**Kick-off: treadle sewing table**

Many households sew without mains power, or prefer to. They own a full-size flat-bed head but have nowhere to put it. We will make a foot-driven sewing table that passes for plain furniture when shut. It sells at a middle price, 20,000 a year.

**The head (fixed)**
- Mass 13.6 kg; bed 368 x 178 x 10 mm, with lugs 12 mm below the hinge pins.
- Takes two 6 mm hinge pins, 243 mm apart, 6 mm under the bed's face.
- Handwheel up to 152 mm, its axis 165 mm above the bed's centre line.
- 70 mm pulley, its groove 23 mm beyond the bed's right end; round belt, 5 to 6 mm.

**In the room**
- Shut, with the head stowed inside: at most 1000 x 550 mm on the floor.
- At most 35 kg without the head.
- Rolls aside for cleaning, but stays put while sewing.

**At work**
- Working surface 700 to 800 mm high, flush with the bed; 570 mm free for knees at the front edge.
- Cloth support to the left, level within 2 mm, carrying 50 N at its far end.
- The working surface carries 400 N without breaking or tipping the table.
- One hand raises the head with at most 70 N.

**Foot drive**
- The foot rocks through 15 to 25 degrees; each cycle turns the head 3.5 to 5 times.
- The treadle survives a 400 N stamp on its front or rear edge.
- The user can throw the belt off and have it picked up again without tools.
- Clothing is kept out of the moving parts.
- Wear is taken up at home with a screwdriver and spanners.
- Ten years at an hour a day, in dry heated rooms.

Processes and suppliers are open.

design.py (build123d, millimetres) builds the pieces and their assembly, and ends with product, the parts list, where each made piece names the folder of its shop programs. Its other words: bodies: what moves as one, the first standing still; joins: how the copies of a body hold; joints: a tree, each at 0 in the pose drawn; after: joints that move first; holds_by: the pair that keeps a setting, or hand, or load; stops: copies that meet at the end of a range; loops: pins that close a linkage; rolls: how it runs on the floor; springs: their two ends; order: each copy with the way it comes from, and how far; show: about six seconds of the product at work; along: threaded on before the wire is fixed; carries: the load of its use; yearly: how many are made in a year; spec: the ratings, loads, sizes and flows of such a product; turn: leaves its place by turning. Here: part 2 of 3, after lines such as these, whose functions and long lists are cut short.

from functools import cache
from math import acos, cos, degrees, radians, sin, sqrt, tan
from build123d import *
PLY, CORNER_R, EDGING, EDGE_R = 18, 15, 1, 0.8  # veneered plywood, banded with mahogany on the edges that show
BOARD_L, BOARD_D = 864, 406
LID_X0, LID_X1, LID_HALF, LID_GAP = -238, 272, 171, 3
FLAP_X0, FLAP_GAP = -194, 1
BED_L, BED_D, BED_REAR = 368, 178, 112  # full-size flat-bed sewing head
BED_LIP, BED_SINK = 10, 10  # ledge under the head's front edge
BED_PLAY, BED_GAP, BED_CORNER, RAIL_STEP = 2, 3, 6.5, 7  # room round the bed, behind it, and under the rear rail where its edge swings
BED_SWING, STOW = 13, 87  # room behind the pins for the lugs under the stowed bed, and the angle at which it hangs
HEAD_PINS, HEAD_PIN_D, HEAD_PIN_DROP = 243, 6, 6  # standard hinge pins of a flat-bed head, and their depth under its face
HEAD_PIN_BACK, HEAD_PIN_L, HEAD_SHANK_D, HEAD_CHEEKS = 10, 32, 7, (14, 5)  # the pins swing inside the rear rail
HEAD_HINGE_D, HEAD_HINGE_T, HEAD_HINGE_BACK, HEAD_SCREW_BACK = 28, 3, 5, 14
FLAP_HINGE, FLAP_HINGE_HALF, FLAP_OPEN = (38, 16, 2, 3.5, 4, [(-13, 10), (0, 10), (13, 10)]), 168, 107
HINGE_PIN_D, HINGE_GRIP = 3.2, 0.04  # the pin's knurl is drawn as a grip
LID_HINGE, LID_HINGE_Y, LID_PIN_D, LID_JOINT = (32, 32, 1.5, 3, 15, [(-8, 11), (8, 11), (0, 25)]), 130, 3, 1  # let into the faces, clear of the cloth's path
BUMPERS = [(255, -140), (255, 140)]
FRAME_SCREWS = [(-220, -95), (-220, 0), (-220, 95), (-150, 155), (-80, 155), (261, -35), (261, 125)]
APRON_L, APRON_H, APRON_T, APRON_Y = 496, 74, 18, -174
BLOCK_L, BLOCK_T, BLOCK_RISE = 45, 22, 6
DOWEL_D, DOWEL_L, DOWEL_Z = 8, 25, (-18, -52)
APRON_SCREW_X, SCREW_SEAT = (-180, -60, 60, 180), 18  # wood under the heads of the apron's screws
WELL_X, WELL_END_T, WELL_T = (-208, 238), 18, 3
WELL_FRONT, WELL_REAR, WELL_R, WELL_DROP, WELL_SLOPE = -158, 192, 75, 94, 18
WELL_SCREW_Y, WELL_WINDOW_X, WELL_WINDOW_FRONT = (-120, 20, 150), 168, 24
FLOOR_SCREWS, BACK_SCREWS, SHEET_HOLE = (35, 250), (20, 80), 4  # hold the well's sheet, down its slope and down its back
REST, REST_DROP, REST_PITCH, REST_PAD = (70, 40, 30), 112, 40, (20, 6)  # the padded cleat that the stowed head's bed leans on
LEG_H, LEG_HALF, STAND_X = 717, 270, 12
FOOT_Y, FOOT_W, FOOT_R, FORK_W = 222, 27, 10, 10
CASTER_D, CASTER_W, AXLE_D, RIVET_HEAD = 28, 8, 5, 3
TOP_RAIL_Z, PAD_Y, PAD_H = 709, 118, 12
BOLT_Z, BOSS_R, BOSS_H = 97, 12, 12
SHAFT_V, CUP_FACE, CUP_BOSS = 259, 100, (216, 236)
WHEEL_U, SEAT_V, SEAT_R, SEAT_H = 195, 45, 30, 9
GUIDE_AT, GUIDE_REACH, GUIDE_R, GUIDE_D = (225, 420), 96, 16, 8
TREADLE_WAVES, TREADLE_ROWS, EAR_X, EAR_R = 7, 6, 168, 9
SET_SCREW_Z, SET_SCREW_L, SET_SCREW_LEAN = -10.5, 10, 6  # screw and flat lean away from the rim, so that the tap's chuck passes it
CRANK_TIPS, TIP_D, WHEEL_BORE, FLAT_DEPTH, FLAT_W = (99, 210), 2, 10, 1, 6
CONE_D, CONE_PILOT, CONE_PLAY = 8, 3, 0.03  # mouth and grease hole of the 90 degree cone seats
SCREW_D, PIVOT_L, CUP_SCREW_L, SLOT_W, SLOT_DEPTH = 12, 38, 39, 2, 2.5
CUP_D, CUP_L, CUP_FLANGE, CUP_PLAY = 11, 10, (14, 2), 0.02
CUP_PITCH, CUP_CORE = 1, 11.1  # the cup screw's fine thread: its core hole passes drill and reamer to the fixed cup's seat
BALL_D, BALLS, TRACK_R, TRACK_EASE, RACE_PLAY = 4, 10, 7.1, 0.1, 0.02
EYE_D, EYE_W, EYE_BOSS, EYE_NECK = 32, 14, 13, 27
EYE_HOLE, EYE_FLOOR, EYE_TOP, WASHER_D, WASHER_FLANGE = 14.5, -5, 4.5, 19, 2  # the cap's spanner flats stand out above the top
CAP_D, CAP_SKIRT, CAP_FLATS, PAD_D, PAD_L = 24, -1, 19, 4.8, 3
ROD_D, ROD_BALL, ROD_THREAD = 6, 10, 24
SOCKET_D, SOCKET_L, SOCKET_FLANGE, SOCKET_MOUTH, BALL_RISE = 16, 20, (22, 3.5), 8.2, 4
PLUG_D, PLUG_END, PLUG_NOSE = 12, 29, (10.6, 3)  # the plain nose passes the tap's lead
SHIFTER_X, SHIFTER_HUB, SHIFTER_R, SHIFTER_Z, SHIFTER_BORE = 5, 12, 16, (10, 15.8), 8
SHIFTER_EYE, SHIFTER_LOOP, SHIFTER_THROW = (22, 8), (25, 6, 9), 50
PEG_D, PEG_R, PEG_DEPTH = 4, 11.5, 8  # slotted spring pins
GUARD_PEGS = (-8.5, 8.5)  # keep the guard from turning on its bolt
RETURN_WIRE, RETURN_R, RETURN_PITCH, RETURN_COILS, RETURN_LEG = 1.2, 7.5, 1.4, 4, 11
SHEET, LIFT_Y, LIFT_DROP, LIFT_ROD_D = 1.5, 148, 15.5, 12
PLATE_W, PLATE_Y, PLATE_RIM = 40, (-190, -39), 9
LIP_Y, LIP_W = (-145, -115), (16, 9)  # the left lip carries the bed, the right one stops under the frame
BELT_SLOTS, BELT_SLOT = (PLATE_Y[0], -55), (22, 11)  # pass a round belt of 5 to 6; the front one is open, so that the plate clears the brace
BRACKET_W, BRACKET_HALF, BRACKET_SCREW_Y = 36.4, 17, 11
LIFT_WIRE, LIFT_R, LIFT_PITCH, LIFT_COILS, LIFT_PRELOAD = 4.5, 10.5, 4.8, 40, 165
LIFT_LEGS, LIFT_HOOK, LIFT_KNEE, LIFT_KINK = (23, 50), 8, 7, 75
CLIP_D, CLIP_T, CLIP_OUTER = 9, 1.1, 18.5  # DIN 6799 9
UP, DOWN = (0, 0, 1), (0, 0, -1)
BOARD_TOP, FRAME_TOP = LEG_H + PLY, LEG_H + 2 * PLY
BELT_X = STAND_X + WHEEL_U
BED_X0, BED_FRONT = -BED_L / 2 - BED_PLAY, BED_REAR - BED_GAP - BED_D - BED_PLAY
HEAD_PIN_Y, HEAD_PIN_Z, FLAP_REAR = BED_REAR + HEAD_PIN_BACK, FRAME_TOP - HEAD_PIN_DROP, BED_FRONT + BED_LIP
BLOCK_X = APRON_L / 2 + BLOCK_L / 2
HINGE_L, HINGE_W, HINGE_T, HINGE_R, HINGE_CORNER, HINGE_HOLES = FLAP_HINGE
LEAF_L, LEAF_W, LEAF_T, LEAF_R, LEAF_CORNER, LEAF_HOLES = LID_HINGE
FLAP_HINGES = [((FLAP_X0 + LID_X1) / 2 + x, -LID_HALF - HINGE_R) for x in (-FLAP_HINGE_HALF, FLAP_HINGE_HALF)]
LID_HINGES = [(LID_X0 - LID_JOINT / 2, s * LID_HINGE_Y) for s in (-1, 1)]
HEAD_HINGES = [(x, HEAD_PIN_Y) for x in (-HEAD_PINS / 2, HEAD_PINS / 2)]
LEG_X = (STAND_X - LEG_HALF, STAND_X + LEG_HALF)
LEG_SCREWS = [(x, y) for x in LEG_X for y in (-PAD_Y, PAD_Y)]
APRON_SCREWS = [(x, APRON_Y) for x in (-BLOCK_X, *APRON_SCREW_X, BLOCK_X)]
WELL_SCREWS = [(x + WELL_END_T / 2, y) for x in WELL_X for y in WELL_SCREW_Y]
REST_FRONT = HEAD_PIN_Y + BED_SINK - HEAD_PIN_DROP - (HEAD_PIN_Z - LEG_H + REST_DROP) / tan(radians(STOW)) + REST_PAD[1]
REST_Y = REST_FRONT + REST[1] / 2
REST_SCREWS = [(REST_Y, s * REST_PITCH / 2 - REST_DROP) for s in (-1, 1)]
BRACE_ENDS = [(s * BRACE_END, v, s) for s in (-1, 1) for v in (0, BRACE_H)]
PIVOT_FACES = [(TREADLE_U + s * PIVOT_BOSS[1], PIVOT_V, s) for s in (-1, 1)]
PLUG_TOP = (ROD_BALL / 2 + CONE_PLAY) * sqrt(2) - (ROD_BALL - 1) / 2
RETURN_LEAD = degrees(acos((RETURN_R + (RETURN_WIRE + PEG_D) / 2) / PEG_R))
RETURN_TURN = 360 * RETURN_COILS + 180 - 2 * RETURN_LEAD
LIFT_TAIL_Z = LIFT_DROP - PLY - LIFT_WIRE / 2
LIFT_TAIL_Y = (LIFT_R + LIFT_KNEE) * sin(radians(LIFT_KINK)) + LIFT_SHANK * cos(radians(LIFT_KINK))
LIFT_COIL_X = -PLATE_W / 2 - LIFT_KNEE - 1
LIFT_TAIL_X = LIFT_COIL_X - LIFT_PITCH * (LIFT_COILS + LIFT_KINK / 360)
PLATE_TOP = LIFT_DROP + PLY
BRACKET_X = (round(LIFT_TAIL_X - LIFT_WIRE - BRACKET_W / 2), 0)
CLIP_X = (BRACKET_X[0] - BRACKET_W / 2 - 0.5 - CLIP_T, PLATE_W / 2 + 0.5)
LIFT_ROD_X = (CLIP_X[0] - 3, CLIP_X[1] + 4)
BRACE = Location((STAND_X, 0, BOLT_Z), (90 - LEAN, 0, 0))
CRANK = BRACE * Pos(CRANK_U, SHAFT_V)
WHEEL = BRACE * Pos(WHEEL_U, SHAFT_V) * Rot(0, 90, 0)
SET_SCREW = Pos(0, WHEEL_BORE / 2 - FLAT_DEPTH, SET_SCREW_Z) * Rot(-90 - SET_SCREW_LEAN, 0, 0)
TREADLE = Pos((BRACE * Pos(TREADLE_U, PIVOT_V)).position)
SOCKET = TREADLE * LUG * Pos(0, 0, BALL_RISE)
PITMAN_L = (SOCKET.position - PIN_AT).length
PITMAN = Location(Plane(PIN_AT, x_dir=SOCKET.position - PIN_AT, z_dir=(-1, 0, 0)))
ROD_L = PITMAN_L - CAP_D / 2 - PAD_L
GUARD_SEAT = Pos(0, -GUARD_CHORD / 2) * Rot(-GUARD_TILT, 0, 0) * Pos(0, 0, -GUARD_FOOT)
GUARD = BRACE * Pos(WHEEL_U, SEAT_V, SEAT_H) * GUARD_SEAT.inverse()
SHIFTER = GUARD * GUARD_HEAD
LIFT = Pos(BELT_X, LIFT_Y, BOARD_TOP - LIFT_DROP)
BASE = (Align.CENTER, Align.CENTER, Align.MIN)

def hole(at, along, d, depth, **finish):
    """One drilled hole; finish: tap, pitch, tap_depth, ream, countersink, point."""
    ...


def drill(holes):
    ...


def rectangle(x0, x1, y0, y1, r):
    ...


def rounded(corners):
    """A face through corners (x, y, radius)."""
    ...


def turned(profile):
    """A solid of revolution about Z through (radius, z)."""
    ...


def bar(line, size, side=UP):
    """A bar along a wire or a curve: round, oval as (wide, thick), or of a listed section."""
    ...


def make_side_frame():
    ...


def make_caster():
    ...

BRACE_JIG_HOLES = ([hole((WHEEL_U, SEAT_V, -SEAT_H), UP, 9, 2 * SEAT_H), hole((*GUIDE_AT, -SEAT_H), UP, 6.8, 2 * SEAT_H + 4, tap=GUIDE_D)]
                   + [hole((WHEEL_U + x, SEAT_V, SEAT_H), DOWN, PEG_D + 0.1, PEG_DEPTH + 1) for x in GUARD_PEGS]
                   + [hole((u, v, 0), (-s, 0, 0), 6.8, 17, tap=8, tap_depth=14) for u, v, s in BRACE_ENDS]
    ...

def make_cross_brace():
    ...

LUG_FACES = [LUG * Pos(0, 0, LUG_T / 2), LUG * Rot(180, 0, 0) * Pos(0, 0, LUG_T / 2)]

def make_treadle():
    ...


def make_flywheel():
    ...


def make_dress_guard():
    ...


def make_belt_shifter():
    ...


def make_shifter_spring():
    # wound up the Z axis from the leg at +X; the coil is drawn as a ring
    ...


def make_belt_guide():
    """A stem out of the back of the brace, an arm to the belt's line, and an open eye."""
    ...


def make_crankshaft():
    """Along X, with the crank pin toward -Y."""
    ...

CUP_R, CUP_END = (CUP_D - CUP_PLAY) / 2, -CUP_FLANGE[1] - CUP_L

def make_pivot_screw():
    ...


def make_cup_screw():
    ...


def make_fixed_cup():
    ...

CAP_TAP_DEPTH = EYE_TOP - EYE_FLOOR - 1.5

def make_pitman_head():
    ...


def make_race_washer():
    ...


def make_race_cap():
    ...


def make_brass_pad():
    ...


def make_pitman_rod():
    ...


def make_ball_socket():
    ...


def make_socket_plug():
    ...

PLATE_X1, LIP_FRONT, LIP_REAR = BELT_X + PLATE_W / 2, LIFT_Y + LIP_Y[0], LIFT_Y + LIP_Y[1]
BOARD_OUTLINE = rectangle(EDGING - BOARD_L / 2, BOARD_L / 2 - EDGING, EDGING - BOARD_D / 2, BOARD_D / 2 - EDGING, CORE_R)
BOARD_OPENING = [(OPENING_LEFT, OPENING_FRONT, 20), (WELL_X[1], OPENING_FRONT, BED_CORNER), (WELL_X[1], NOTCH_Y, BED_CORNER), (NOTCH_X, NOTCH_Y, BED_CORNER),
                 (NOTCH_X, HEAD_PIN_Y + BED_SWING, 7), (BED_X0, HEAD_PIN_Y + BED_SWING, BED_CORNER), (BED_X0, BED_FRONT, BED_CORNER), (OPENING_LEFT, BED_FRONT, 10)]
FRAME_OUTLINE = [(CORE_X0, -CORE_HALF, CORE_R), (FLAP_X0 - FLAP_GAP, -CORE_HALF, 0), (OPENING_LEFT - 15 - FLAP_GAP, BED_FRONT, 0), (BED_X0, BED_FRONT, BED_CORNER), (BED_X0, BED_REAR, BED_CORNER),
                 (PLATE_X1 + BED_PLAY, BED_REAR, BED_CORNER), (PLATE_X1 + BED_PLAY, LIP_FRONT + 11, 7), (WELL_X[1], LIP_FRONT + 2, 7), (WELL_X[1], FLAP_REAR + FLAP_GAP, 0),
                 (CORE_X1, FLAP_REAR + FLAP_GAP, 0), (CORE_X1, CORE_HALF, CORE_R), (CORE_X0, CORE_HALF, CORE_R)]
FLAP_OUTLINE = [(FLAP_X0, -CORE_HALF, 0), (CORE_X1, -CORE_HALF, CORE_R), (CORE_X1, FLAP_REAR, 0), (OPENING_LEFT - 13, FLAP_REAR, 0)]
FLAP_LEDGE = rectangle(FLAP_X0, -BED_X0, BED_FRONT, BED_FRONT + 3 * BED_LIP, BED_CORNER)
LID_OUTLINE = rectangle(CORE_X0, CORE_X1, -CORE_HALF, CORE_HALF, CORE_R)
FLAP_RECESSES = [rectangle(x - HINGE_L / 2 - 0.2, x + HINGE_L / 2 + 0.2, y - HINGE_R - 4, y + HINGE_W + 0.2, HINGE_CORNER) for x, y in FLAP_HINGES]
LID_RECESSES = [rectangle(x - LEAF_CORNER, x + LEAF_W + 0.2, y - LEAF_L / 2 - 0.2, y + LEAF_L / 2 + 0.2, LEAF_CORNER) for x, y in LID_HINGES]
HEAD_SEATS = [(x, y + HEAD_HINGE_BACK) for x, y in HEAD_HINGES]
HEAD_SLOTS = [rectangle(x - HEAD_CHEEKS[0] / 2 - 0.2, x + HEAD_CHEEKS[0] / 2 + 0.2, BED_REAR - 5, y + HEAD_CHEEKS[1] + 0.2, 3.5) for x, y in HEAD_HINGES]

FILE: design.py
RAIL_REBATE = rectangle(BED_X0 - 4, 4 - BED_X0, BED_REAR - 12, BED_REAR + RAIL_STEP, 4)
LIP_POCKET, LIP_DEPTH = rectangle(PLATE_X1 - 5, WELL_X[1] + 4, LIP_FRONT - 8, LIP_REAR + 4, 4), PLY - PLATE_RIM - SHEET
LID_SCREWS = [(x + b, y + a) for x, y in LID_HINGES for a, b in LEAF_HOLES]

FLAP_SCREWS = [(x + a, y + b) for x, y in FLAP_HINGES for a, b in HINGE_HOLES]
HEAD_SCREWS = [(x, y + HEAD_SCREW_BACK) for x, y in HEAD_HINGES]
LIFT_SCREWS = [(BELT_X + x, LIFT_Y + s * BRACKET_SCREW_Y) for x in BRACKET_X for s in (-1, 1)]


def from_top(places, d, depth, **finish):
    return [hole((x, y, PLY), DOWN, d, depth, **finish) for x, y in places]


def from_below(places, d, depth, **finish):
    return [hole((x, y, 0), UP, d, depth, **finish) for x, y in places]


BOARD_HOLES = (from_top(FLAP_SCREWS, 2, 13) + from_top(WELL_SCREWS, 4.5, PLY, countersink=8.2) + from_below(FRAME_SCREWS, 4.5, PLY, countersink=8.2)
               + from_below(APRON_SCREWS, 2.8, 13) + from_below(LEG_SCREWS, 4, 13.5))
FRAME_HOLES = from_top(HEAD_SCREWS, 2.4, 15.5) + from_top(LID_SCREWS, 2, 13) + from_below(FRAME_SCREWS, 2.8, 13) + from_below(LIFT_SCREWS, 2.8, 13)
FLAP_HOLES = from_below(FLAP_SCREWS, 2, 15.5)
LID_HOLES = from_below(LID_SCREWS, 2, 13)


def panel(outline):
    with BuildPart() as board:
        with BuildSketch():
            add(rounded(outline))
        extrude(amount=PLY)
    return board.part


def pockets(outlines, z, depth):
    for outline in outlines:
        extrude(Pos(0, 0, z) * rounded(outline), depth, dir=UP, mode=Mode.SUBTRACT)


def make_main_board():
    with BuildPart() as board:
        add(panel(BOARD_OUTLINE))
        pockets([BOARD_OPENING], 0, PLY)
        pockets(FLAP_RECESSES, PLY - HINGE_T, HINGE_T)
        drill(BOARD_HOLES)
    return board.part


def make_raised_frame():
    with BuildPart() as frame:
        add(panel(FRAME_OUTLINE))
        pockets(LID_RECESSES, PLY - LEAF_T, LEAF_T)
        pockets(HEAD_SLOTS, 0, PLY)
        pockets([RAIL_REBATE], 0, RAIL_STEP)
        pockets([LIP_POCKET], 0, LIP_DEPTH)
        drill(from_top(HEAD_SEATS, HEAD_HINGE_D + 0.4, HEAD_HINGE_T) + FRAME_HOLES)
    return frame.part


def make_front_flap():
    with BuildPart() as flap:
        add(panel(FLAP_OUTLINE))
        pockets([FLAP_LEDGE], PLY - BED_SINK, BED_SINK)
        pockets(FLAP_RECESSES, 0, HINGE_T + LID_GAP)
        drill(FLAP_HOLES)
    return flap.part


def make_lid():
    with BuildPart() as lid:
        add(panel(LID_OUTLINE))
        pockets(LID_RECESSES, 0, LEAF_T)
        drill(LID_HOLES)
    return lid.part


def make_edging(core, recesses=(), z=0, depth=0, eased=True):
    """Edge band, glued round a board's outline and trimmed flush; recesses are cut through it."""
    (x0, y0, _), (x1, y1, _) = core[0], core[2]
    with BuildPart() as band:
        add(panel(rectangle(x0 - EDGING, x1 + EDGING, y0 - EDGING, y1 + EDGING, CORNER_R)))
        if eased:
            fillet(band.edges().group_by(Axis.Z)[-1], EDGE_R)
        pockets([core], 0, PLY)
        pockets(recesses, z, depth)
    return band.part


def make_frame_edging():
    with BuildPart() as band:
        add(make_edging(LID_OUTLINE, LID_RECESSES, PLY - LEAF_T, LEAF_T, eased=False))
        pockets([rectangle(FLAP_X0 - FLAP_GAP, BOARD_L, -BOARD_D, FLAP_REAR + FLAP_GAP, 0)], 0, PLY)
    return band.part


def make_flap_edging():
    with BuildPart() as band:
        add(make_edging(LID_OUTLINE, FLAP_RECESSES, 0, HINGE_T + LID_GAP, eased=False))
        add(panel(rectangle(FLAP_X0, BOARD_L, -BOARD_D, FLAP_REAR, 0)), mode=Mode.INTERSECT)
    return band.part


def screw_pocket(x, low):
    """A deep counterbore from below; the screw's head seats in the cone of the drill's point."""
    return [hole((x, 0, low), UP, 9, 0.4 - low - SCREW_SEAT, point=True), hole((x, 0, -SCREW_SEAT), UP, 4.5, SCREW_SEAT)]


def dowel_holes(x, way):
    return [hole((x, 0, z), (way, 0, 0), DOWEL_D, DOWEL_L / 2 + 0.5) for z in DOWEL_Z]


APRON_HOLES = [h for x in APRON_SCREW_X for h in screw_pocket(x, -APRON_H)] + dowel_holes(-APRON_L / 2, 1) + dowel_holes(APRON_L / 2, -1)
BLOCK_HOLES = screw_pocket(0, -APRON_H) + dowel_holes(-BLOCK_L / 2, 1)
BLOCK_OUTLINE = [(-BLOCK_L / 2, 0, 0), (-BLOCK_L / 2, -APRON_H, 0), (-BLOCK_L / 2 + 9, -APRON_H, 15), (0, BLOCK_RISE - 1 - APRON_H, 20), (BLOCK_L / 2, BLOCK_RISE - APRON_H, 2), (BLOCK_L / 2, 0, 0)]


def make_apron():
    with BuildPart() as apron:
        Box(APRON_L, APRON_T, APRON_H, align=(Align.CENTER, Align.CENTER, Align.MAX))
        drill(APRON_HOLES)
    return apron.part


def make_end_block():
    with BuildPart() as block:
        with BuildSketch(Plane.XZ):
            add(rounded(BLOCK_OUTLINE))
        extrude(amount=BLOCK_T / 2, both=True)
        drill(BLOCK_HOLES)
    return block.part


def well_outline(grow=0):
    """The well's side view as (y, depth under the board), grown by a wall."""
    r, slope = WELL_R + grow, radians(WELL_SLOPE)
    corner = -WELL_DROP - r * tan(radians(45 + WELL_SLOPE / 2))
    front = WELL_FRONT - grow * sin(slope)
    return [(WELL_FRONT, 0, 0), (front, corner + (WELL_REAR + grow - front) * tan(slope), 0), (WELL_REAR + grow, corner, r), (WELL_REAR + grow, 0, 0)]


WELL_FLOOR = Pos(0, *well_outline()[1][:2]) * Rot(-WELL_SLOPE, 0, 0)
SHEET_SEATS = [WELL_FLOOR * Pos(0, s) * Rot(180, 0, 0) for s in FLOOR_SCREWS] + [Pos(0, WELL_REAR, -z) * Rot(-90, 0, 0) for z in BACK_SCREWS]
SHEET_SCREWS = [Pos(x + WELL_END_T / 2, 0) * seat * Pos(0, 0, WELL_T) for x in WELL_X for seat in SHEET_SEATS]
WELL_END_HOLES = ([hole((y, 0, WELL_END_T / 2), (0, -1, 0), 2.8, 28) for y in WELL_SCREW_Y] + [hole((*at, WELL_END_T), DOWN, 2.8, 15.5) for at in REST_SCREWS]
                  + [hole((p.origin.Y, p.origin.Z, WELL_END_T / 2), (-p.z_dir.Y, -p.z_dir.Z, 0), 2.4, 17) for p in map(Plane, SHEET_SEATS)])
REST_HOLES = [hole((0, s * REST_PITCH / 2, REST[2]), DOWN, 4.5, REST[2], countersink=8.2) for s in (-1, 1)]


def make_well_end():
    with BuildPart() as end:
        with BuildSketch():
            add(rounded(well_outline()))
        extrude(amount=WELL_END_T)
        drill(WELL_END_HOLES)
    return end.part


def make_head_rest():
    with BuildPart() as rest:
        Box(REST[1], REST[0], REST[2], align=BASE)
        drill(REST_HOLES)
    return rest.part

def make_well_sheet():
    inner, outer = well_outline(), well_outline(WELL_T)
    edge = [(WELL_FLOOR * Pos(0, WELL_WINDOW_FRONT, z)).position for z in (10, -200)]
    with BuildPart() as sheet:
        with BuildSketch(Plane.YZ.offset(WELL_X[0])):
            add(rounded(inner[1:] + outer[:0:-1]))
        extrude(amount=WELL_X[1] + WELL_END_T - WELL_X[0], dir=(1, 0, 0))
        # a window for the belt, the swinging belt plate and the head's handwheel
        with BuildSketch(Plane.YZ.offset(WELL_WINDOW_X)):
            Polygon(*[(p.Y, p.Z) for p in edge], (2 * WELL_REAR, -4 * WELL_DROP), (2 * WELL_REAR, -WELL_DROP), (WELL_REAR - WELL_R, -WELL_DROP), align=None)
        extrude(amount=WELL_X[1] - WELL_WINDOW_X, dir=(1, 0, 0), mode=Mode.SUBTRACT)
        drill([hole(p.origin, -p.z_dir, SHEET_HOLE, WELL_T) for p in map(Plane, SHEET_SCREWS)])
    return sheet.part

# ---- Head lift: the head's bed presses the belt plate down against the spring
PLATE_FLANGE = [(PLATE_Y[1], LIFT_DROP - 2.5, 3), (10, 10, 8), (10, -10, 8), (-45, -10, 10), (-103, PLATE_TOP - PLATE_RIM, 20), (PLATE_Y[0], PLATE_TOP - PLATE_RIM, 2)]
PLATE_HOLES = [(0, 0, LIFT_ROD_D + 0.2), (-LIFT_LEGS[1], LIFT_R, LIFT_WIRE + 0.3)]
BRACKET_EAR = [(BRACKET_HALF, 4, 3), (9, -11, 8), (-9, -11, 8), (-BRACKET_HALF, 4, 3)]


def channel(x0, x1, top, side_view):
    """A strip bent down at both sides, cut to a side view of (y, z, radius)."""
    with BuildPart() as part:
        with BuildSketch(Plane.XZ):
            with Locations(((x0 + x1) / 2, top - 50)):
                RectangleRounded(x1 - x0, 100, 2 * SHEET)
                RectangleRounded(x1 - x0 - 2 * SHEET, 100 - 2 * SHEET, SHEET, mode=Mode.SUBTRACT)
        extrude(amount=200, both=True)
        with BuildSketch(Plane.YZ):
            add(rounded(side_view))
        extrude(amount=200, both=True, mode=Mode.INTERSECT)
    return part.part


def make_belt_plate():
    x, z = -PLATE_W / 2, PLATE_TOP - PLATE_RIM
    with BuildPart() as plate:
        add(channel(x, -x, PLATE_TOP, [(PLATE_Y[0], PLATE_TOP, 0), (PLATE_Y[1], PLATE_TOP, 0), *PLATE_FLANGE]))
        with BuildSketch(Plane.XZ.offset(-LIP_Y[0])):
            for s, width in zip((1, -1), LIP_W):
                lip = [(x, z + 1, 0), (x, z - SHEET, SHEET), (x - width, z - SHEET, 0), (x - width, z - 2 * SHEET, 0), (x + SHEET, z - 2 * SHEET, 2 * SHEET), (x + SHEET, z + 1, 0)]
                add(rounded([(s * u, v, r) for u, v, r in lip[::s]]))
        extrude(amount=LIP_Y[1] - LIP_Y[0], dir=(0, 1, 0))
        with BuildSketch(Plane.XY.offset(PLATE_TOP)):
            with Locations(*[(0, y) for y in BELT_SLOTS]):
                SlotOverall(*BELT_SLOT, rotation=90)
        extrude(amount=-SHEET, mode=Mode.SUBTRACT)
        drill([hole((x, y, h), (1, 0, 0), d, PLATE_W) for y, h, d in PLATE_HOLES])
    return plate.part


def make_lift_bracket():
    with BuildPart() as bracket:
        add(channel(-BRACKET_W / 2, BRACKET_W / 2, LIFT_DROP, [(-BRACKET_HALF, LIFT_DROP, 0), (BRACKET_HALF, LIFT_DROP, 0), *BRACKET_EAR]))
        drill([hole((-BRACKET_W / 2, 0, 0), (1, 0, 0), LIFT_ROD_D + 0.2, BRACKET_W)] + [hole((0, s * BRACKET_SCREW_Y, LIFT_DROP), DOWN, 4.5, SHEET) for s in (-1, 1)])
    return bracket.part


def make_lift_rod():
    with BuildPart() as rod:
        with Locations((0, 0, LIFT_ROD_X[0])):
            Cylinder(LIFT_ROD_D / 2, LIFT_ROD_X[1] - LIFT_ROD_X[0], align=BASE)
        chamfer(rod.edges().filter_by(GeomType.CIRCLE), 1)
        for z in CLIP_X:
            add(turned([(CLIP_D / 2, z), (LIFT_ROD_D, z), (LIFT_ROD_D, z + CLIP_T + 0.05), (CLIP_D / 2, z + CLIP_T + 0.05)]), mode=Mode.SUBTRACT)
    return rod.part


def make_lift_spring():
    # wound along X; one leg is hooked in the belt plate, the other is cranked under the main board; the coil is drawn as a ring
    w, kink = LIFT_WIRE / 2, radians(LIFT_KINK)
    with BuildLine(Plane.XY.offset(LIFT_R)) as hook:
        FilletPolyline((LIFT_COIL_X, 0), (LIFT_COIL_X, -LIFT_LEGS[1]), (LIFT_COIL_X + LIFT_KNEE + LIFT_HOOK, -LIFT_LEGS[1]), radius=LIFT_KNEE)
    with BuildLine(Plane.YZ.offset(LIFT_TAIL_X)) as tail:
        FilletPolyline((LIFT_R * sin(kink), LIFT_R * cos(kink)), (LIFT_TAIL_Y - LIFT_KNEE * tan(kink / 2), LIFT_TAIL_Z), (LIFT_TAIL_Y + LIFT_LEGS[0], LIFT_TAIL_Z), radius=LIFT_KNEE)
    with BuildPart() as spring:
        add(Rot(0, 90, 0) * turned([(LIFT_R - w, LIFT_TAIL_X - w), (LIFT_R + w, LIFT_TAIL_X - w), (LIFT_R + w, LIFT_COIL_X + w), (LIFT_R - w, LIFT_COIL_X + w)]))
        add([bar(hook.wire(), LIFT_WIRE - 0.02), bar(tail.wire(), LIFT_WIRE - 0.02, (1, 0, 0))])
    return spring.part


# ---- Bought parts
# Set screws and the shoulder screw are fitted with thread-locking compound
def make_wood_screw(d, length):
    return turned([(0, 0), (d, 0), (d / 2, -d / 2), (d / 2, 1.2 * d - length), (0.04 * d, -length), (0, -length)])


def make_pan_screw(d, length):
    return turned([(0, 0.7 * d), (0.6 * d, 0.7 * d), (0.95 * d, 0.3 * d), (0.95 * d, 0), (d / 2, 0), (d / 2, d - length), (0.2, -length), (0, -length)])


def make_foot(d, height):
    return turned([(0, 0), (d / 2, 0), (0.42 * d, -height), (0, -height)])


def make_nut(d, flats, height):
    with BuildPart() as nut:
        with BuildSketch():
            RegularPolygon(flats / 2, 6, major_radius=False)
            Circle(d / 2, mode=Mode.SUBTRACT)
        extrude(amount=height)
    return nut.part


def make_bolt(length):
    with BuildPart() as bolt:
        with BuildSketch():
            RegularPolygon(13 / 2, 6, major_radius=False)
        extrude(amount=5.3)
        with BuildSketch():
            Circle(8 / 2)
        extrude(amount=-length)
    return bolt.part


def make_pin(d, length):
    return turned([(0, 0), (d / 2, 0), (d / 2, length), (0, length)])


def make_spring_pin(length):
    # slotted; 4.4 across when free, and drawn squeezed as it sits in its hole
    with BuildPart() as pin:
        with BuildSketch():
            Circle(PEG_D / 2 + 0.02)
            Circle(0.3 * PEG_D, mode=Mode.SUBTRACT)
            Rectangle(0.4, PEG_D, align=(Align.CENTER, Align.MAX), mode=Mode.SUBTRACT)
        extrude(amount=length)
    return pin.part


def make_rivet():
    return turned([(0, RIVET_HEAD), (3, 2), (4.35, 0), (AXLE_D / 2, 0), (AXLE_D / 2, -FOOT_W), (4.35, -FOOT_W), (3, -FOOT_W - 2), (0, -FOOT_W - RIVET_HEAD)])


def make_shoulder_screw():
    with BuildPart() as screw:
        add(turned([(0, 19.1), (6.5, 19.1), (6.5, 16), (SHIFTER_BORE / 2, 16), (SHIFTER_BORE / 2, 0), (3, 0), (3, -9), (0, -9)]))
        with Locations((0, 0, 19.1)):
            Box(13, 1.6, 3, mode=Mode.SUBTRACT)
    return screw.part


def make_clip():
    with BuildPart() as clip:
        with BuildSketch():
            Circle(CLIP_OUTER / 2)
            Circle(CLIP_D / 2, mode=Mode.SUBTRACT)
            with Locations((-CLIP_OUTER / 2, 0)):
                Rectangle(CLIP_OUTER, 0.85 * CLIP_D, mode=Mode.SUBTRACT)
        extrude(amount=CLIP_T)
    return clip.part


def make_hinge_leaf(hinge, moving, bore):
    """A leaf of a shut hinge whose pin lies along X; the fixed leaf has the outer knuckles."""
    length, width, t, r, corner, holes = hinge
    side, third = (1 if moving else -1), length / 3
    with BuildPart() as leaf:
        with BuildSketch(Plane.XY.offset(side * (r - t))):
            add(rounded([(-length / 2, 0, 0), (length / 2, 0, 0), (length / 2, width, corner), (-length / 2, width, corner)]))
        extrude(amount=side * t)
        Cylinder(r, length, rotation=(0, 90, 0))
        with Locations(*([(-third, 0), (third, 0)] if moving else [(0, 0)])):
            Box(third + 0.2, 2 * r + 0.6, 3 * r, mode=Mode.SUBTRACT)
        Cylinder(bore / 2, length, rotation=(0, 90, 0), mode=Mode.SUBTRACT)
        drill([hole((x, y, side * (r - t)), (0, 0, side), 3.2, t, countersink=6.1) for x, y in holes])
    return leaf.part


def make_head_hinge():
    """A disc, its top on z = 0, with two cheeks below; the pin swings between them about X."""
    half, back = HEAD_CHEEKS[0] / 2, HEAD_CHEEKS[1]
    with BuildPart() as body:
        with BuildSketch():
            with Locations((0, HEAD_HINGE_BACK)):
                Circle(HEAD_HINGE_D / 2)
        extrude(amount=-HEAD_HINGE_T)
        extrude(rounded([(-half, -HEAD_PIN_BACK, 0), (half, -HEAD_PIN_BACK, 0), (half, back, 3.5), (-half, back, 3.5)]), HEAD_PIN_DROP + 4, dir=DOWN)
        with Locations((0, back - 1)):
            Box(HEAD_SHANK_D + 0.4, HEAD_HINGE_D, HEAD_HINGE_D, align=(Align.CENTER, Align.MAX, Align.CENTER), mode=Mode.SUBTRACT)
        with Locations((0, 0, -HEAD_PIN_DROP)):
            Cylinder(1.4, 2 * half - 1, rotation=(0, 90, 0))
        drill([hole((0, HEAD_SCREW_BACK, 0), DOWN, 3.8, HEAD_HINGE_T, countersink=7.1)])
    return body.part


def make_head_pin():
    """The bed is pushed on up to the shoulder."""
    shank, r, shoulder = HEAD_SHANK_D / 2, HEAD_PIN_D / 2, -HEAD_PIN_BACK - BED_GAP
    with BuildPart() as pin:
        Sphere(shank + 0.1)
        add(turned([(0, 0), (shank, 0), (shank, shoulder), (r, shoulder), (r, 1 - HEAD_PIN_L), (r - 1, -HEAD_PIN_L), (0, -HEAD_PIN_L)]))
        Cylinder(1.45, 2 * HEAD_PIN_D, rotation=(0, 90, 0), mode=Mode.SUBTRACT)
    return pin.part


# ---- Places of the copies
FLIP, ALONG_X = Rot(180, 0, 0), Rot(0, 90, 0)
FEET = [(x, y, CASTER_D / 2) for x in LEG_X for y in (-FOOT_Y, FOOT_Y)]
FLAP_PINS = [Pos(x, y, BOARD_TOP + LID_GAP / 2) for x, y in FLAP_HINGES]
LID_PINS = [Pos(x, y, FRAME_TOP + LID_GAP / 2) * Rot(0, 0, -90) for x, y in LID_HINGES]
REST_FACE = Pos(0, 0, LEG_H) * Location(Plane.YZ.offset(WELL_X[0] + WELL_END_T))
CUP_U, CUP_SCREW_U = CUP_FACE + CUP_FLANGE[1], CRANK_TIPS[1] - (CONE_D - TIP_D) / 2 + 2 * CONE_PLAY
PIVOT_X = EAR_X - (CONE_D - TIP_D) / 2 + CONE_PLAY
BALL_PLACES = [PITMAN * Rot(0, 0, 360 * k / BALLS) * Pos(TRACK_R, 0) for k in range(BALLS)]
RETURN = SHIFTER * Rot(0, 0, RETURN_LEAD - 90) * Pos(0, 0, 1)

if __name__ == "__main__":
    side_frame, caster, block, well_end, pivot_screw = make_side_frame(), make_caster(), make_end_block(), make_well_end(), make_pivot_screw()
    lock_nut = make_nut(SCREW_D, 18, 6)
    assembly = Compound(children=[
        *[Location(Plane.YZ.offset(x)) * side_frame for x in LEG_X],  # Side frame
        *[Pos(at) * Rot(90, 0, 0) * caster for at in FEET],  # Caster
        *[Pos(at) * Rot(90, 0, 0) * Pos(0, 0, FOOT_W / 2) * make_rivet() for at in FEET],  # Axle rivet
        BRACE * make_cross_brace(),  # Cross brace-1
        *[BRACE * Pos(u + s * 2 * BOSS_H, v) * Rot(0, s * 90, 0) * make_bolt(35) for u, v, s in BRACE_ENDS],  # Brace bolt
        TREADLE * make_treadle(),  # Treadle-1
        *[TREADLE * Pos(s * PIVOT_X, 0) * Rot(0, -s * 90, 0) * pivot_screw for s in (-1, 1)],  # Pivot screw
        *[BRACE * Pos(u, v) * Rot(0, s * 90, 0) * lock_nut for u, v, s in PIVOT_FACES],  # Lock nut
        BRACE * Pos(CUP_U, SHAFT_V) * ALONG_X * make_fixed_cup(),  # Fixed cup-1
        BRACE * Pos(CUP_FACE - CUP_L / 2, SHAFT_V, -CUP_R - 6) * FLIP * make_pin(5, -6),  # Cup set screw-1
        BRACE * Pos(CUP_SCREW_U, SHAFT_V) * Rot(0, -90, 0) * make_cup_screw(),  # Cup screw-1
        BRACE * Pos(CUP_BOSS[1], SHAFT_V) * ALONG_X * lock_nut,  # Cup nut-1
        CRANK * make_crankshaft(),  # Crankshaft-1
        WHEEL * make_flywheel(),  # Flywheel-1
        WHEEL * SET_SCREW * Pos(0, 0, SET_SCREW_L) * make_pin(5, -SET_SCREW_L),  # Set screw-1
        PITMAN * make_pitman_head(),  # Pitman head-1
        PITMAN * make_race_washer(),  # Race washer-1
        PITMAN * make_race_cap(),  # Race cap-1
        *[place * Sphere(BALL_D / 2) for place in BALL_PLACES],  # Ball
        PITMAN * Pos(CAP_D / 2, 0) * ALONG_X * make_brass_pad(),  # Brass pad-1
        PITMAN * Pos(PITMAN_L, 0) * Rot(0, -90, 0) * make_pitman_rod(),  # Pitman rod-1
        PITMAN * Pos(EYE_NECK, 0) * ALONG_X * make_nut(ROD_D, 10, 5.2),  # Jam nut-1
        SOCKET * make_ball_socket(),  # Ball socket-1
        SOCKET * make_socket_plug(),  # Socket plug-1
        SOCKET * Pos(0, 0, -SOCKET_L) * FLIP * lock_nut,  # Plug nut-1
        TREADLE * LUG_FACES[1] * make_nut(SOCKET_D, 24, 8),  # Socket nut-1
        GUARD * make_dress_guard(),  # Dress guard-1
        BRACE * Pos(WHEEL_U, SEAT_V, -SEAT_H) * FLIP * make_bolt(30),  # Guard bolt-1
        *[GUARD * GUARD_SEAT * Pos(x, 0, -PEG_DEPTH) * make_spring_pin(16) for x in GUARD_PEGS],  # Guard pin
        SHIFTER * make_belt_shifter(),  # Belt shifter-1
        SHIFTER * make_shoulder_screw(),  # Shifter screw-1
        RETURN * make_shifter_spring(),  # Shifter spring-1
        SHIFTER * Pos(0, -PEG_R, -PEG_DEPTH) * make_spring_pin(22),  # Stop pin-1
        SHIFTER * Rot(0, 0, 180) * Pos(0, -PEG_R, SHIFTER_Z[1] - 12) * make_spring_pin(12),  # Spring peg-1
        BRACE * Pos(*GUIDE_AT) * make_belt_guide(),  # Belt guide-1
        BRACE * Pos(*GUIDE_AT, -SEAT_H) * FLIP * make_nut(GUIDE_D, 13, 6.8),  # Guide nut-1
        Pos(0, 0, LEG_H) * make_main_board(),  # Main board-1
        Pos(0, 0, BOARD_TOP) * make_raised_frame(),  # Raised frame-1
        Pos(0, 0, BOARD_TOP) * make_front_flap(),  # Front flap-1
        Pos(0, 0, FRAME_TOP + LID_GAP) * make_lid(),  # Lid-1
        Pos(0, 0, LEG_H) * make_edging(BOARD_OUTLINE),  # Board edging-1
        Pos(0, 0, BOARD_TOP) * make_frame_edging(),  # Frame edging-1
        Pos(0, 0, BOARD_TOP) * make_flap_edging(),  # Flap edging-1
        Pos(0, 0, FRAME_TOP + LID_GAP) * make_edging(LID_OUTLINE, LID_RECESSES, 0, LEAF_T),  # Lid edging-1
        *[Pos(x, y, FRAME_TOP + LID_GAP) * make_foot(10, LID_GAP) for x, y in BUMPERS],  # Bumper
        *[place * make_hinge_leaf(FLAP_HINGE, False, HINGE_PIN_D) for place in FLAP_PINS],  # Fixed leaf
        *[place * make_hinge_leaf(FLAP_HINGE, True, HINGE_PIN_D + 0.15) for place in FLAP_PINS],  # Moving leaf
        *[place * ALONG_X * Pos(0, 0, -HINGE_L / 2) * make_pin(HINGE_PIN_D + HINGE_GRIP, HINGE_L) for place in FLAP_PINS],  # Hinge pin
        *[place * turn * Pos(x, s * y, HINGE_T - HINGE_R) * make_wood_screw(3, 12) for s, turn in ((1, Pos()), (-1, FLIP)) for place in FLAP_PINS for x, y in HINGE_HOLES],  # Hinge screw
        *[place * make_hinge_leaf(LID_HINGE, False, LID_PIN_D) for place in LID_PINS],  # Lid hinge
        *[place * make_hinge_leaf(LID_HINGE, True, LID_PIN_D + 0.15) for place in LID_PINS],  # Lid hinge leaf
        *[place * ALONG_X * Pos(0, 0, -LEAF_L / 2) * make_pin(LID_PIN_D + HINGE_GRIP, LEAF_L) for place in LID_PINS],  # Lid hinge pin
        *[place * turn * Pos(x, s * y, LEAF_T - LEAF_R) * make_wood_screw(3, 12) for s, turn in ((1, Pos()), (-1, FLIP)) for place in LID_PINS for x, y in LEAF_HOLES],  # Lid screw
        *[Pos(x, y, FRAME_TOP) * make_head_hinge() for x, y in HEAD_HINGES],  # Head hinge

        *[Pos(x, y, HEAD_PIN_Z) * make_head_pin() for x, y in HEAD_HINGES],  # Head pin
        *[Pos(x, y, FRAME_TOP) * make_wood_screw(3.5, 15) for x, y in HEAD_SCREWS],  # Head hinge screw
        Pos(0, APRON_Y, LEG_H) * make_apron(),  # Apron-1
        *[Rot(0, 0, a) * Pos(BLOCK_X, s * APRON_Y, LEG_H) * block for s, a in ((-1, 180), (1, 0))],  # End block
        *[Pos(s * APRON_L / 2 - DOWEL_L / 2, APRON_Y, LEG_H + z) * ALONG_X * make_pin(DOWEL_D - 0.1, DOWEL_L) for s in (-1, 1) for z in DOWEL_Z],  # Dowel
        *[Pos(x, y, LEG_H - drop) * FLIP * make_wood_screw(4, 30) for places, drop in ((FRAME_SCREWS, 0), (APRON_SCREWS, SCREW_SEAT)) for x, y in places],  # Board screw

        *[Pos(0, 0, LEG_H) * Location(Plane.YZ.offset(x)) * well_end for x in WELL_X],  # Well end
        Pos(0, 0, LEG_H) * make_well_sheet(),  # Well sheet-1
        *[Pos(0, 0, LEG_H) * place * make_pan_screw(3.5, 19) for place in SHEET_SCREWS],  # Sheet screw
        REST_FACE * Pos(REST_Y, -REST_DROP) * make_head_rest(),  # Head rest-1
        REST_FACE * Pos(REST_FRONT, -REST_DROP, REST[2] - REST_PAD[0] / 2 - 2) * ALONG_X * make_foot(*REST_PAD),  # Rest pad-1
        *[REST_FACE * Pos(*at, REST[2]) * make_wood_screw(4, 45) for at in REST_SCREWS],  # Rest screw
        *[Pos(x, y, BOARD_TOP) * make_wood_screw(4, 45) for x, y in WELL_SCREWS],  # Well screw
        *[Pos(x, y, LEG_H - PAD_H) * FLIP * make_wood_screw(6, 25) for x, y in LEG_SCREWS],  # Stand screw
        *[LIFT * Pos(x, 0) * make_lift_bracket() for x in BRACKET_X],  # Lift bracket
        LIFT * make_belt_plate(),  # Belt plate-1
        LIFT * make_lift_spring(),  # Lift spring-1
        LIFT * ALONG_X * make_lift_rod(),  # Lift rod-1
        *[LIFT * Pos(x, 0) * ALONG_X * make_clip() for x in CLIP_X],  # Clip
        *[Pos(x, y, BOARD_TOP - SHEET) * FLIP * make_pan_screw(4.2, 13) for x, y in LIFT_SCREWS],  # Bracket screw
    ])


def copies(name, last, first=1):
    return [f"{name}-{n}" for n in range(first, last + 1)]


def point(place):
    return list(place.position)


def way(place, x, y, z):
    """A direction of a placed piece, in the product."""
    return list((place * Pos(x, y, z)).position - place.position)


def put(names, direction, travel):
    return {"put": [names] if isinstance(names, str) else names, "from": list(direction), "travel": travel}


def banded(band):
    """A board, and the edge band that is wound round it."""
    return [{"put": [f"{EDGINGS[band]}-1"]}, {"put": [f"{band}-1"], "in_place": "wound"}]


def made(material, finish, *names):
    return {name: {"folder": name.lower().replace(" ", "_"), "material": material, "finish": finish} for name in names}


def thread(male, d, pitch, start, end):
    return {"male": male, "d": d, "pitch": pitch, "from": list(start), "to": list(end)}


LEFT, RIGHT, FRONT, REAR = (-1, 0, 0), (1, 0, 0), (0, -1, 0), (0, 1, 0)
EDGINGS = {"Board edging": "Main board", "Frame edging": "Raised frame", "Flap edging": "Front flap", "Lid edging": "Lid"}
PIECES = {
    **made("cast iron", "black paint", "Side frame", "Cross brace", "Treadle", "Flywheel", "Dress guard", "Belt shifter", "Caster", "Pitman head"),
    **made("case-hardening steel 16MnCr5", "blackened steel", "Crankshaft", "Pivot screw", "Cup screw", "Fixed cup", "Race cap"),
    **made("bearing steel 100Cr6", "blackened steel", "Race washer"),
    **made("free-cutting steel 11SMnPb30", "blackened steel", "Ball socket", "Socket plug", "Lift rod"),
    **made("cold-heading steel C10C", "blackened steel", "Pitman rod"),
    **made("steel C45", "blackened steel", "Belt guide"),
    **made("spring steel", "blackened steel", "Shifter spring", "Lift spring"),
    **made("steel DC01", "black paint", "Belt plate", "Lift bracket"),
    **made("brass C360", "brass", "Brass pad"),
    # the plywood is faced with mahogany veneer; the well's sheet is bending plywood
    **made("plywood", "mahogany", "Main board", "Raised frame", "Front flap", "Lid", "Well end", "Well sheet"),
    **made("mahogany", "mahogany", "Apron", "End block", "Head rest"),
    **{name: {"bought": size, "finish": "blackened steel"} for name, size in {
        "Axle rivet": f"RIVET {AXLE_D}x{FOOT_W}", "Brace bolt": "ISO4017 M8x35", "Guard bolt": "ISO4017 M8x30", "Lock nut": "ISO4035 M12", "Set screw": "ISO4026 M5x10",
        "Cup set screw": "ISO4026 M5x6", "Cup nut": "ISO4035 M12x1", "Jam nut": "ISO4032 M6", "Socket nut": "ISO4035 M16x1.5", "Plug nut": "ISO4035 M12x1", "Guide nut": "ISO4032 M8"}.items()},
    **{name: {"bought": size} for name, size in {
        "Ball": "BALL 4", "Bumper": "FOOT 10x3", "Clip": "DIN6799 9", "Hinge screw": "WOOD 3x12", "Lid screw": "WOOD 3x12", "Rest screw": "WOOD 4x45", "Rest pad": "FOOT 20x6",
        "Head hinge screw": "WOOD 3.5x15", "Board screw": "WOOD 4x30", "Well screw": "WOOD 4x45", "Sheet screw": "TAPPING 3.5x19", "Stand screw": "WOOD 6x25", "Bracket screw": "TAPPING 4.2x13"}.items()},
    "Shifter screw": {"bought": "shoulder screw DIN 923 M6x16", "material": "steel", "finish": "blackened steel", "threads": [thread(True, 6, 1, (0, 0, 0), (0, 0, -9))]},
    **{name: {"bought": f"slotted spring pin ISO 8752 {PEG_D} x {length}", "material": "spring steel", "finish": "blackened steel"} for name, length in (("Guard pin", 16), ("Stop pin", 22), ("Spring peg", 12))},
    **{name: {"bought": f"loose-pin table hinge 32 x 64, round ends: {name.lower()}", "material": "steel", "finish": "steel"} for name in ("Lid hinge", "Lid hinge leaf", "Lid hinge pin")},
    **{name: {"bought": f"mahogany edge band {EDGING} x {PLY}, off the roll: {name.lower()}", "material": "mahogany", "finish": "mahogany", "flexible": True} for name in EDGINGS},
    "Dowel": {"bought": "beech dowel 8 x 25", "material": "beech", "finish": "beech"},
    **{name: {"bought": f"loose-pin butt hinge 38 x 32: {name.lower()}", "material": "steel", "finish": "steel"} for name in ("Fixed leaf", "Moving leaf", "Hinge pin")},
    **{name: {"bought": "sewing head hinge, one hole, 6 mm pin", "material": "steel", "finish": "steel"} for name in ("Head hinge", "Head pin")},
}
for name, threads in {
    "Cross brace": [thread(False, SCREW_D, h.get("pitch", 1.75), h["at"], Vector(h["at"]) + Vector(h["along"]) * (h["depth"] - 4.5)) for h in BRACE_JIG_HOLES if h.get("tap") == SCREW_D]
    + [thread(False, GUIDE_D, 1.25, (*GUIDE_AT, -SEAT_H), (*GUIDE_AT, SEAT_H))],
    "Belt guide": [thread(True, GUIDE_D, 1.25, (0, 0, SEAT_H - 3), (0, 0, -2 * SEAT_H - 1))],
    "Pivot screw": [thread(True, SCREW_D, 1.75, (0, 0, -4), (0, 0, -PIVOT_L))],
    "Cup screw": [thread(True, SCREW_D, CUP_PITCH, (0, 0, 0), (0, 0, -CUP_SCREW_L))],
    "Pitman head": [thread(False, CAP_D, 1, (0, 0, EYE_TOP), (0, 0, EYE_TOP - CAP_TAP_DEPTH)), thread(False, ROD_D, 1, (EYE_NECK, 0, 0), (CAP_D / 2, 0, 0))],
    "Race cap": [thread(True, CAP_D, 1, (0, 0, CAP_SKIRT), (0, 0, EYE_TOP))],
    "Pitman rod": [thread(True, ROD_D, 1, (0, 0, ROD_L), (0, 0, ROD_L - ROD_THREAD))],
    "Ball socket": [thread(True, SOCKET_D, 1.5, (0, 0, -SOCKET_L), (0, 0, -4)), thread(False, PLUG_D, 1, (0, 0, -SOCKET_L), (0, 0, -1.5))],
    "Socket plug": [thread(True, PLUG_D, 1, (0, 0, -PLUG_TOP - PLUG_NOSE[1]), (0, 0, -PLUG_END))],
}.items():
    PIECES[name]["threads"] = threads

ROD_DOWN, SOCKET_DOWN, SHIFTER_UP, BRACE_REAR = way(PITMAN, 1, 0, 0), way(SOCKET, 0, 0, -1), way(SHIFTER, 0, 0, 1), way(BRACE, 0, 0, -1)
product = {
    "name": "Treadle sewing table",
    "yearly": 20000,
    "pieces": PIECES,
    "bodies": {
        "frame": ["Cross brace-1"],
        "crank": ["Crankshaft-1", "Flywheel-1", "Set screw-1"],
        # the balls roll between crank and races, but are listed with the pitman
        "pitman": ["Pitman head-1", "Race washer-1", "Race cap-1", *copies("Ball", BALLS), "Brass pad-1", "Pitman rod-1", "Jam nut-1"],
        "treadle": ["Treadle-1", "Ball socket-1", "Socket plug-1", "Plug nut-1", "Socket nut-1"],
        "shifter": ["Belt shifter-1", "Spring peg-1"],
        "lid": ["Lid-1", "Lid edging-1", *copies("Bumper", 2), *copies("Lid hinge leaf", 2), *copies("Lid screw", 12, 7)],
        "flap": ["Front flap-1", "Flap edging-1", *copies("Moving leaf", 2), *copies("Hinge screw", 12, 7)],
        "belt plate": ["Belt plate-1"],
        **{f"head pin {n}": [f"Head pin-{n}"] for n in (1, 2)},
        **{f"caster {n}": [f"Caster-{n}"] for n in (1, 2, 3, 4)},
    },
    "joins": [*[[pin, "Dress guard-1", "press"] for pin in ("Stop pin-1", *copies("Guard pin", 2))], ["Spring peg-1", "Belt shifter-1", "press"],
              *[[f"{pin}-{n}", f"{leaf}-{n}", "press"] for pin, leaf in (("Hinge pin", "Fixed leaf"), ("Lid hinge pin", "Lid hinge")) for n in (1, 2)],
              *[[bumper, "Lid-1", "glue"] for bumper in copies("Bumper", 2)], *[[f"{band}-1", f"{board}-1", "glue"] for band, board in EDGINGS.items()],
              ["Head rest-1", "Well end-1", "glue"], ["Rest pad-1", "Head rest-1", "glue"],
              *[[f"Dowel-{n}", wood, "glue"] for n in (1, 2, 3, 4) for wood in ("Apron-1", f"End block-{(n + 1) // 2}")]],
    "joints": [
        {"name": "crank", "type": "hinge", "on": "frame", "moves": "crank", "at": point(CRANK), "axis": RIGHT, "holds_by": "hand"},
        {"name": "pitman", "type": "hinge", "on": "crank", "moves": "pitman", "at": point(PITMAN), "axis": RIGHT},
        {"name": "treadle", "type": "hinge", "on": "frame", "moves": "treadle", "at": point(TREADLE), "axis": RIGHT},
        {"name": "shifter", "type": "hinge", "on": "frame", "moves": "shifter", "at": point(SHIFTER), "axis": SHIFTER_UP, "range": [0, SHIFTER_THROW]},
        {"name": "lid", "type": "hinge", "on": "frame", "moves": "lid", "at": point(LID_PINS[0]), "axis": FRONT, "range": [0, 180], "holds_by": "hand"},
        {"name": "flap", "type": "hinge", "on": "frame", "moves": "flap", "at": point(FLAP_PINS[0]), "axis": RIGHT, "range": [0, FLAP_OPEN], "after": {"lid": 180}, "holds_by": "hand"},
        # the sewing head moves plate and pins, and ends their swing when its bed meets the head rest
        {"name": "lift", "type": "hinge", "on": "frame", "moves": "belt plate", "at": point(LIFT), "axis": RIGHT, "range": [0, STOW], "after": {"lid": 180, "flap": FLAP_OPEN}, "holds_by": "load"},
        *[{"name": f"head pin {n}", "type": "hinge", "on": "frame", "moves": f"head pin {n}", "at": [x, y, HEAD_PIN_Z], "axis": LEFT, "range": [0, 180], "after": {"lid": 180}, "holds_by": "load"}
          for n, (x, y) in enumerate(HEAD_HINGES, 1)],
        *[{"name": f"caster {n}", "type": "hinge", "on": "frame", "moves": f"caster {n}", "at": at, "axis": REAR} for n, at in enumerate(FEET, 1)],
    ],
    "loops": [{"between": ["pitman", "treadle"], "type": "ball", "at": point(SOCKET), "axis": RIGHT}],
    "stops": [{"joint": "lid", "at": 0, "between": ["Bumper-2", "Raised frame-1"]}, {"joint": "lid", "at": 180, "between": ["Lid-1", "Main board-1"]},
              {"joint": "flap", "at": 0, "between": ["Front flap-1", "Main board-1"]}, {"joint": "flap", "at": FLAP_OPEN, "between": ["Flap edging-1", "Main board-1"]},
              *[{"joint": "shifter", "at": at, "between": ["Belt shifter-1", "Stop pin-1"]} for at in (0, SHIFTER_THROW)],
              {"joint": "lift", "at": 0, "between": ["Belt plate-1", "Raised frame-1"]}],
    "springs": [{"copy": "Shifter spring-1", "from": ["frame", point(RETURN * Pos(RETURN_R, -RETURN_LEG))],
                 "to": ["shifter", point(RETURN * Rot(0, 0, RETURN_TURN) * Pos(RETURN_R, RETURN_LEG, RETURN_PITCH * RETURN_TURN / 360))]},
                {"copy": "Lift spring-1", "from": ["frame", point(LIFT * Pos(LIFT_TAIL_X, LIFT_TAIL_Y + LIFT_LEGS[0], LIFT_TAIL_Z))],
                 "to": ["belt plate", point(LIFT * Pos(-PLATE_W / 2, -LIFT_LEGS[1], LIFT_R))]}],
    "rolls": {"along": RIGHT, "wheels": [[f"caster {n}", f"Caster-{n}"] for n in (1, 2, 3, 4)]},
    # threaded pieces are screwed in along their straight moves, and the axle rivets get their second head once in
    "order": [
        {"put": ["Cross brace-1"]},
        put("Fixed cup-1", RIGHT, 15), put("Cup set screw-1", BRACE_REAR, 10),
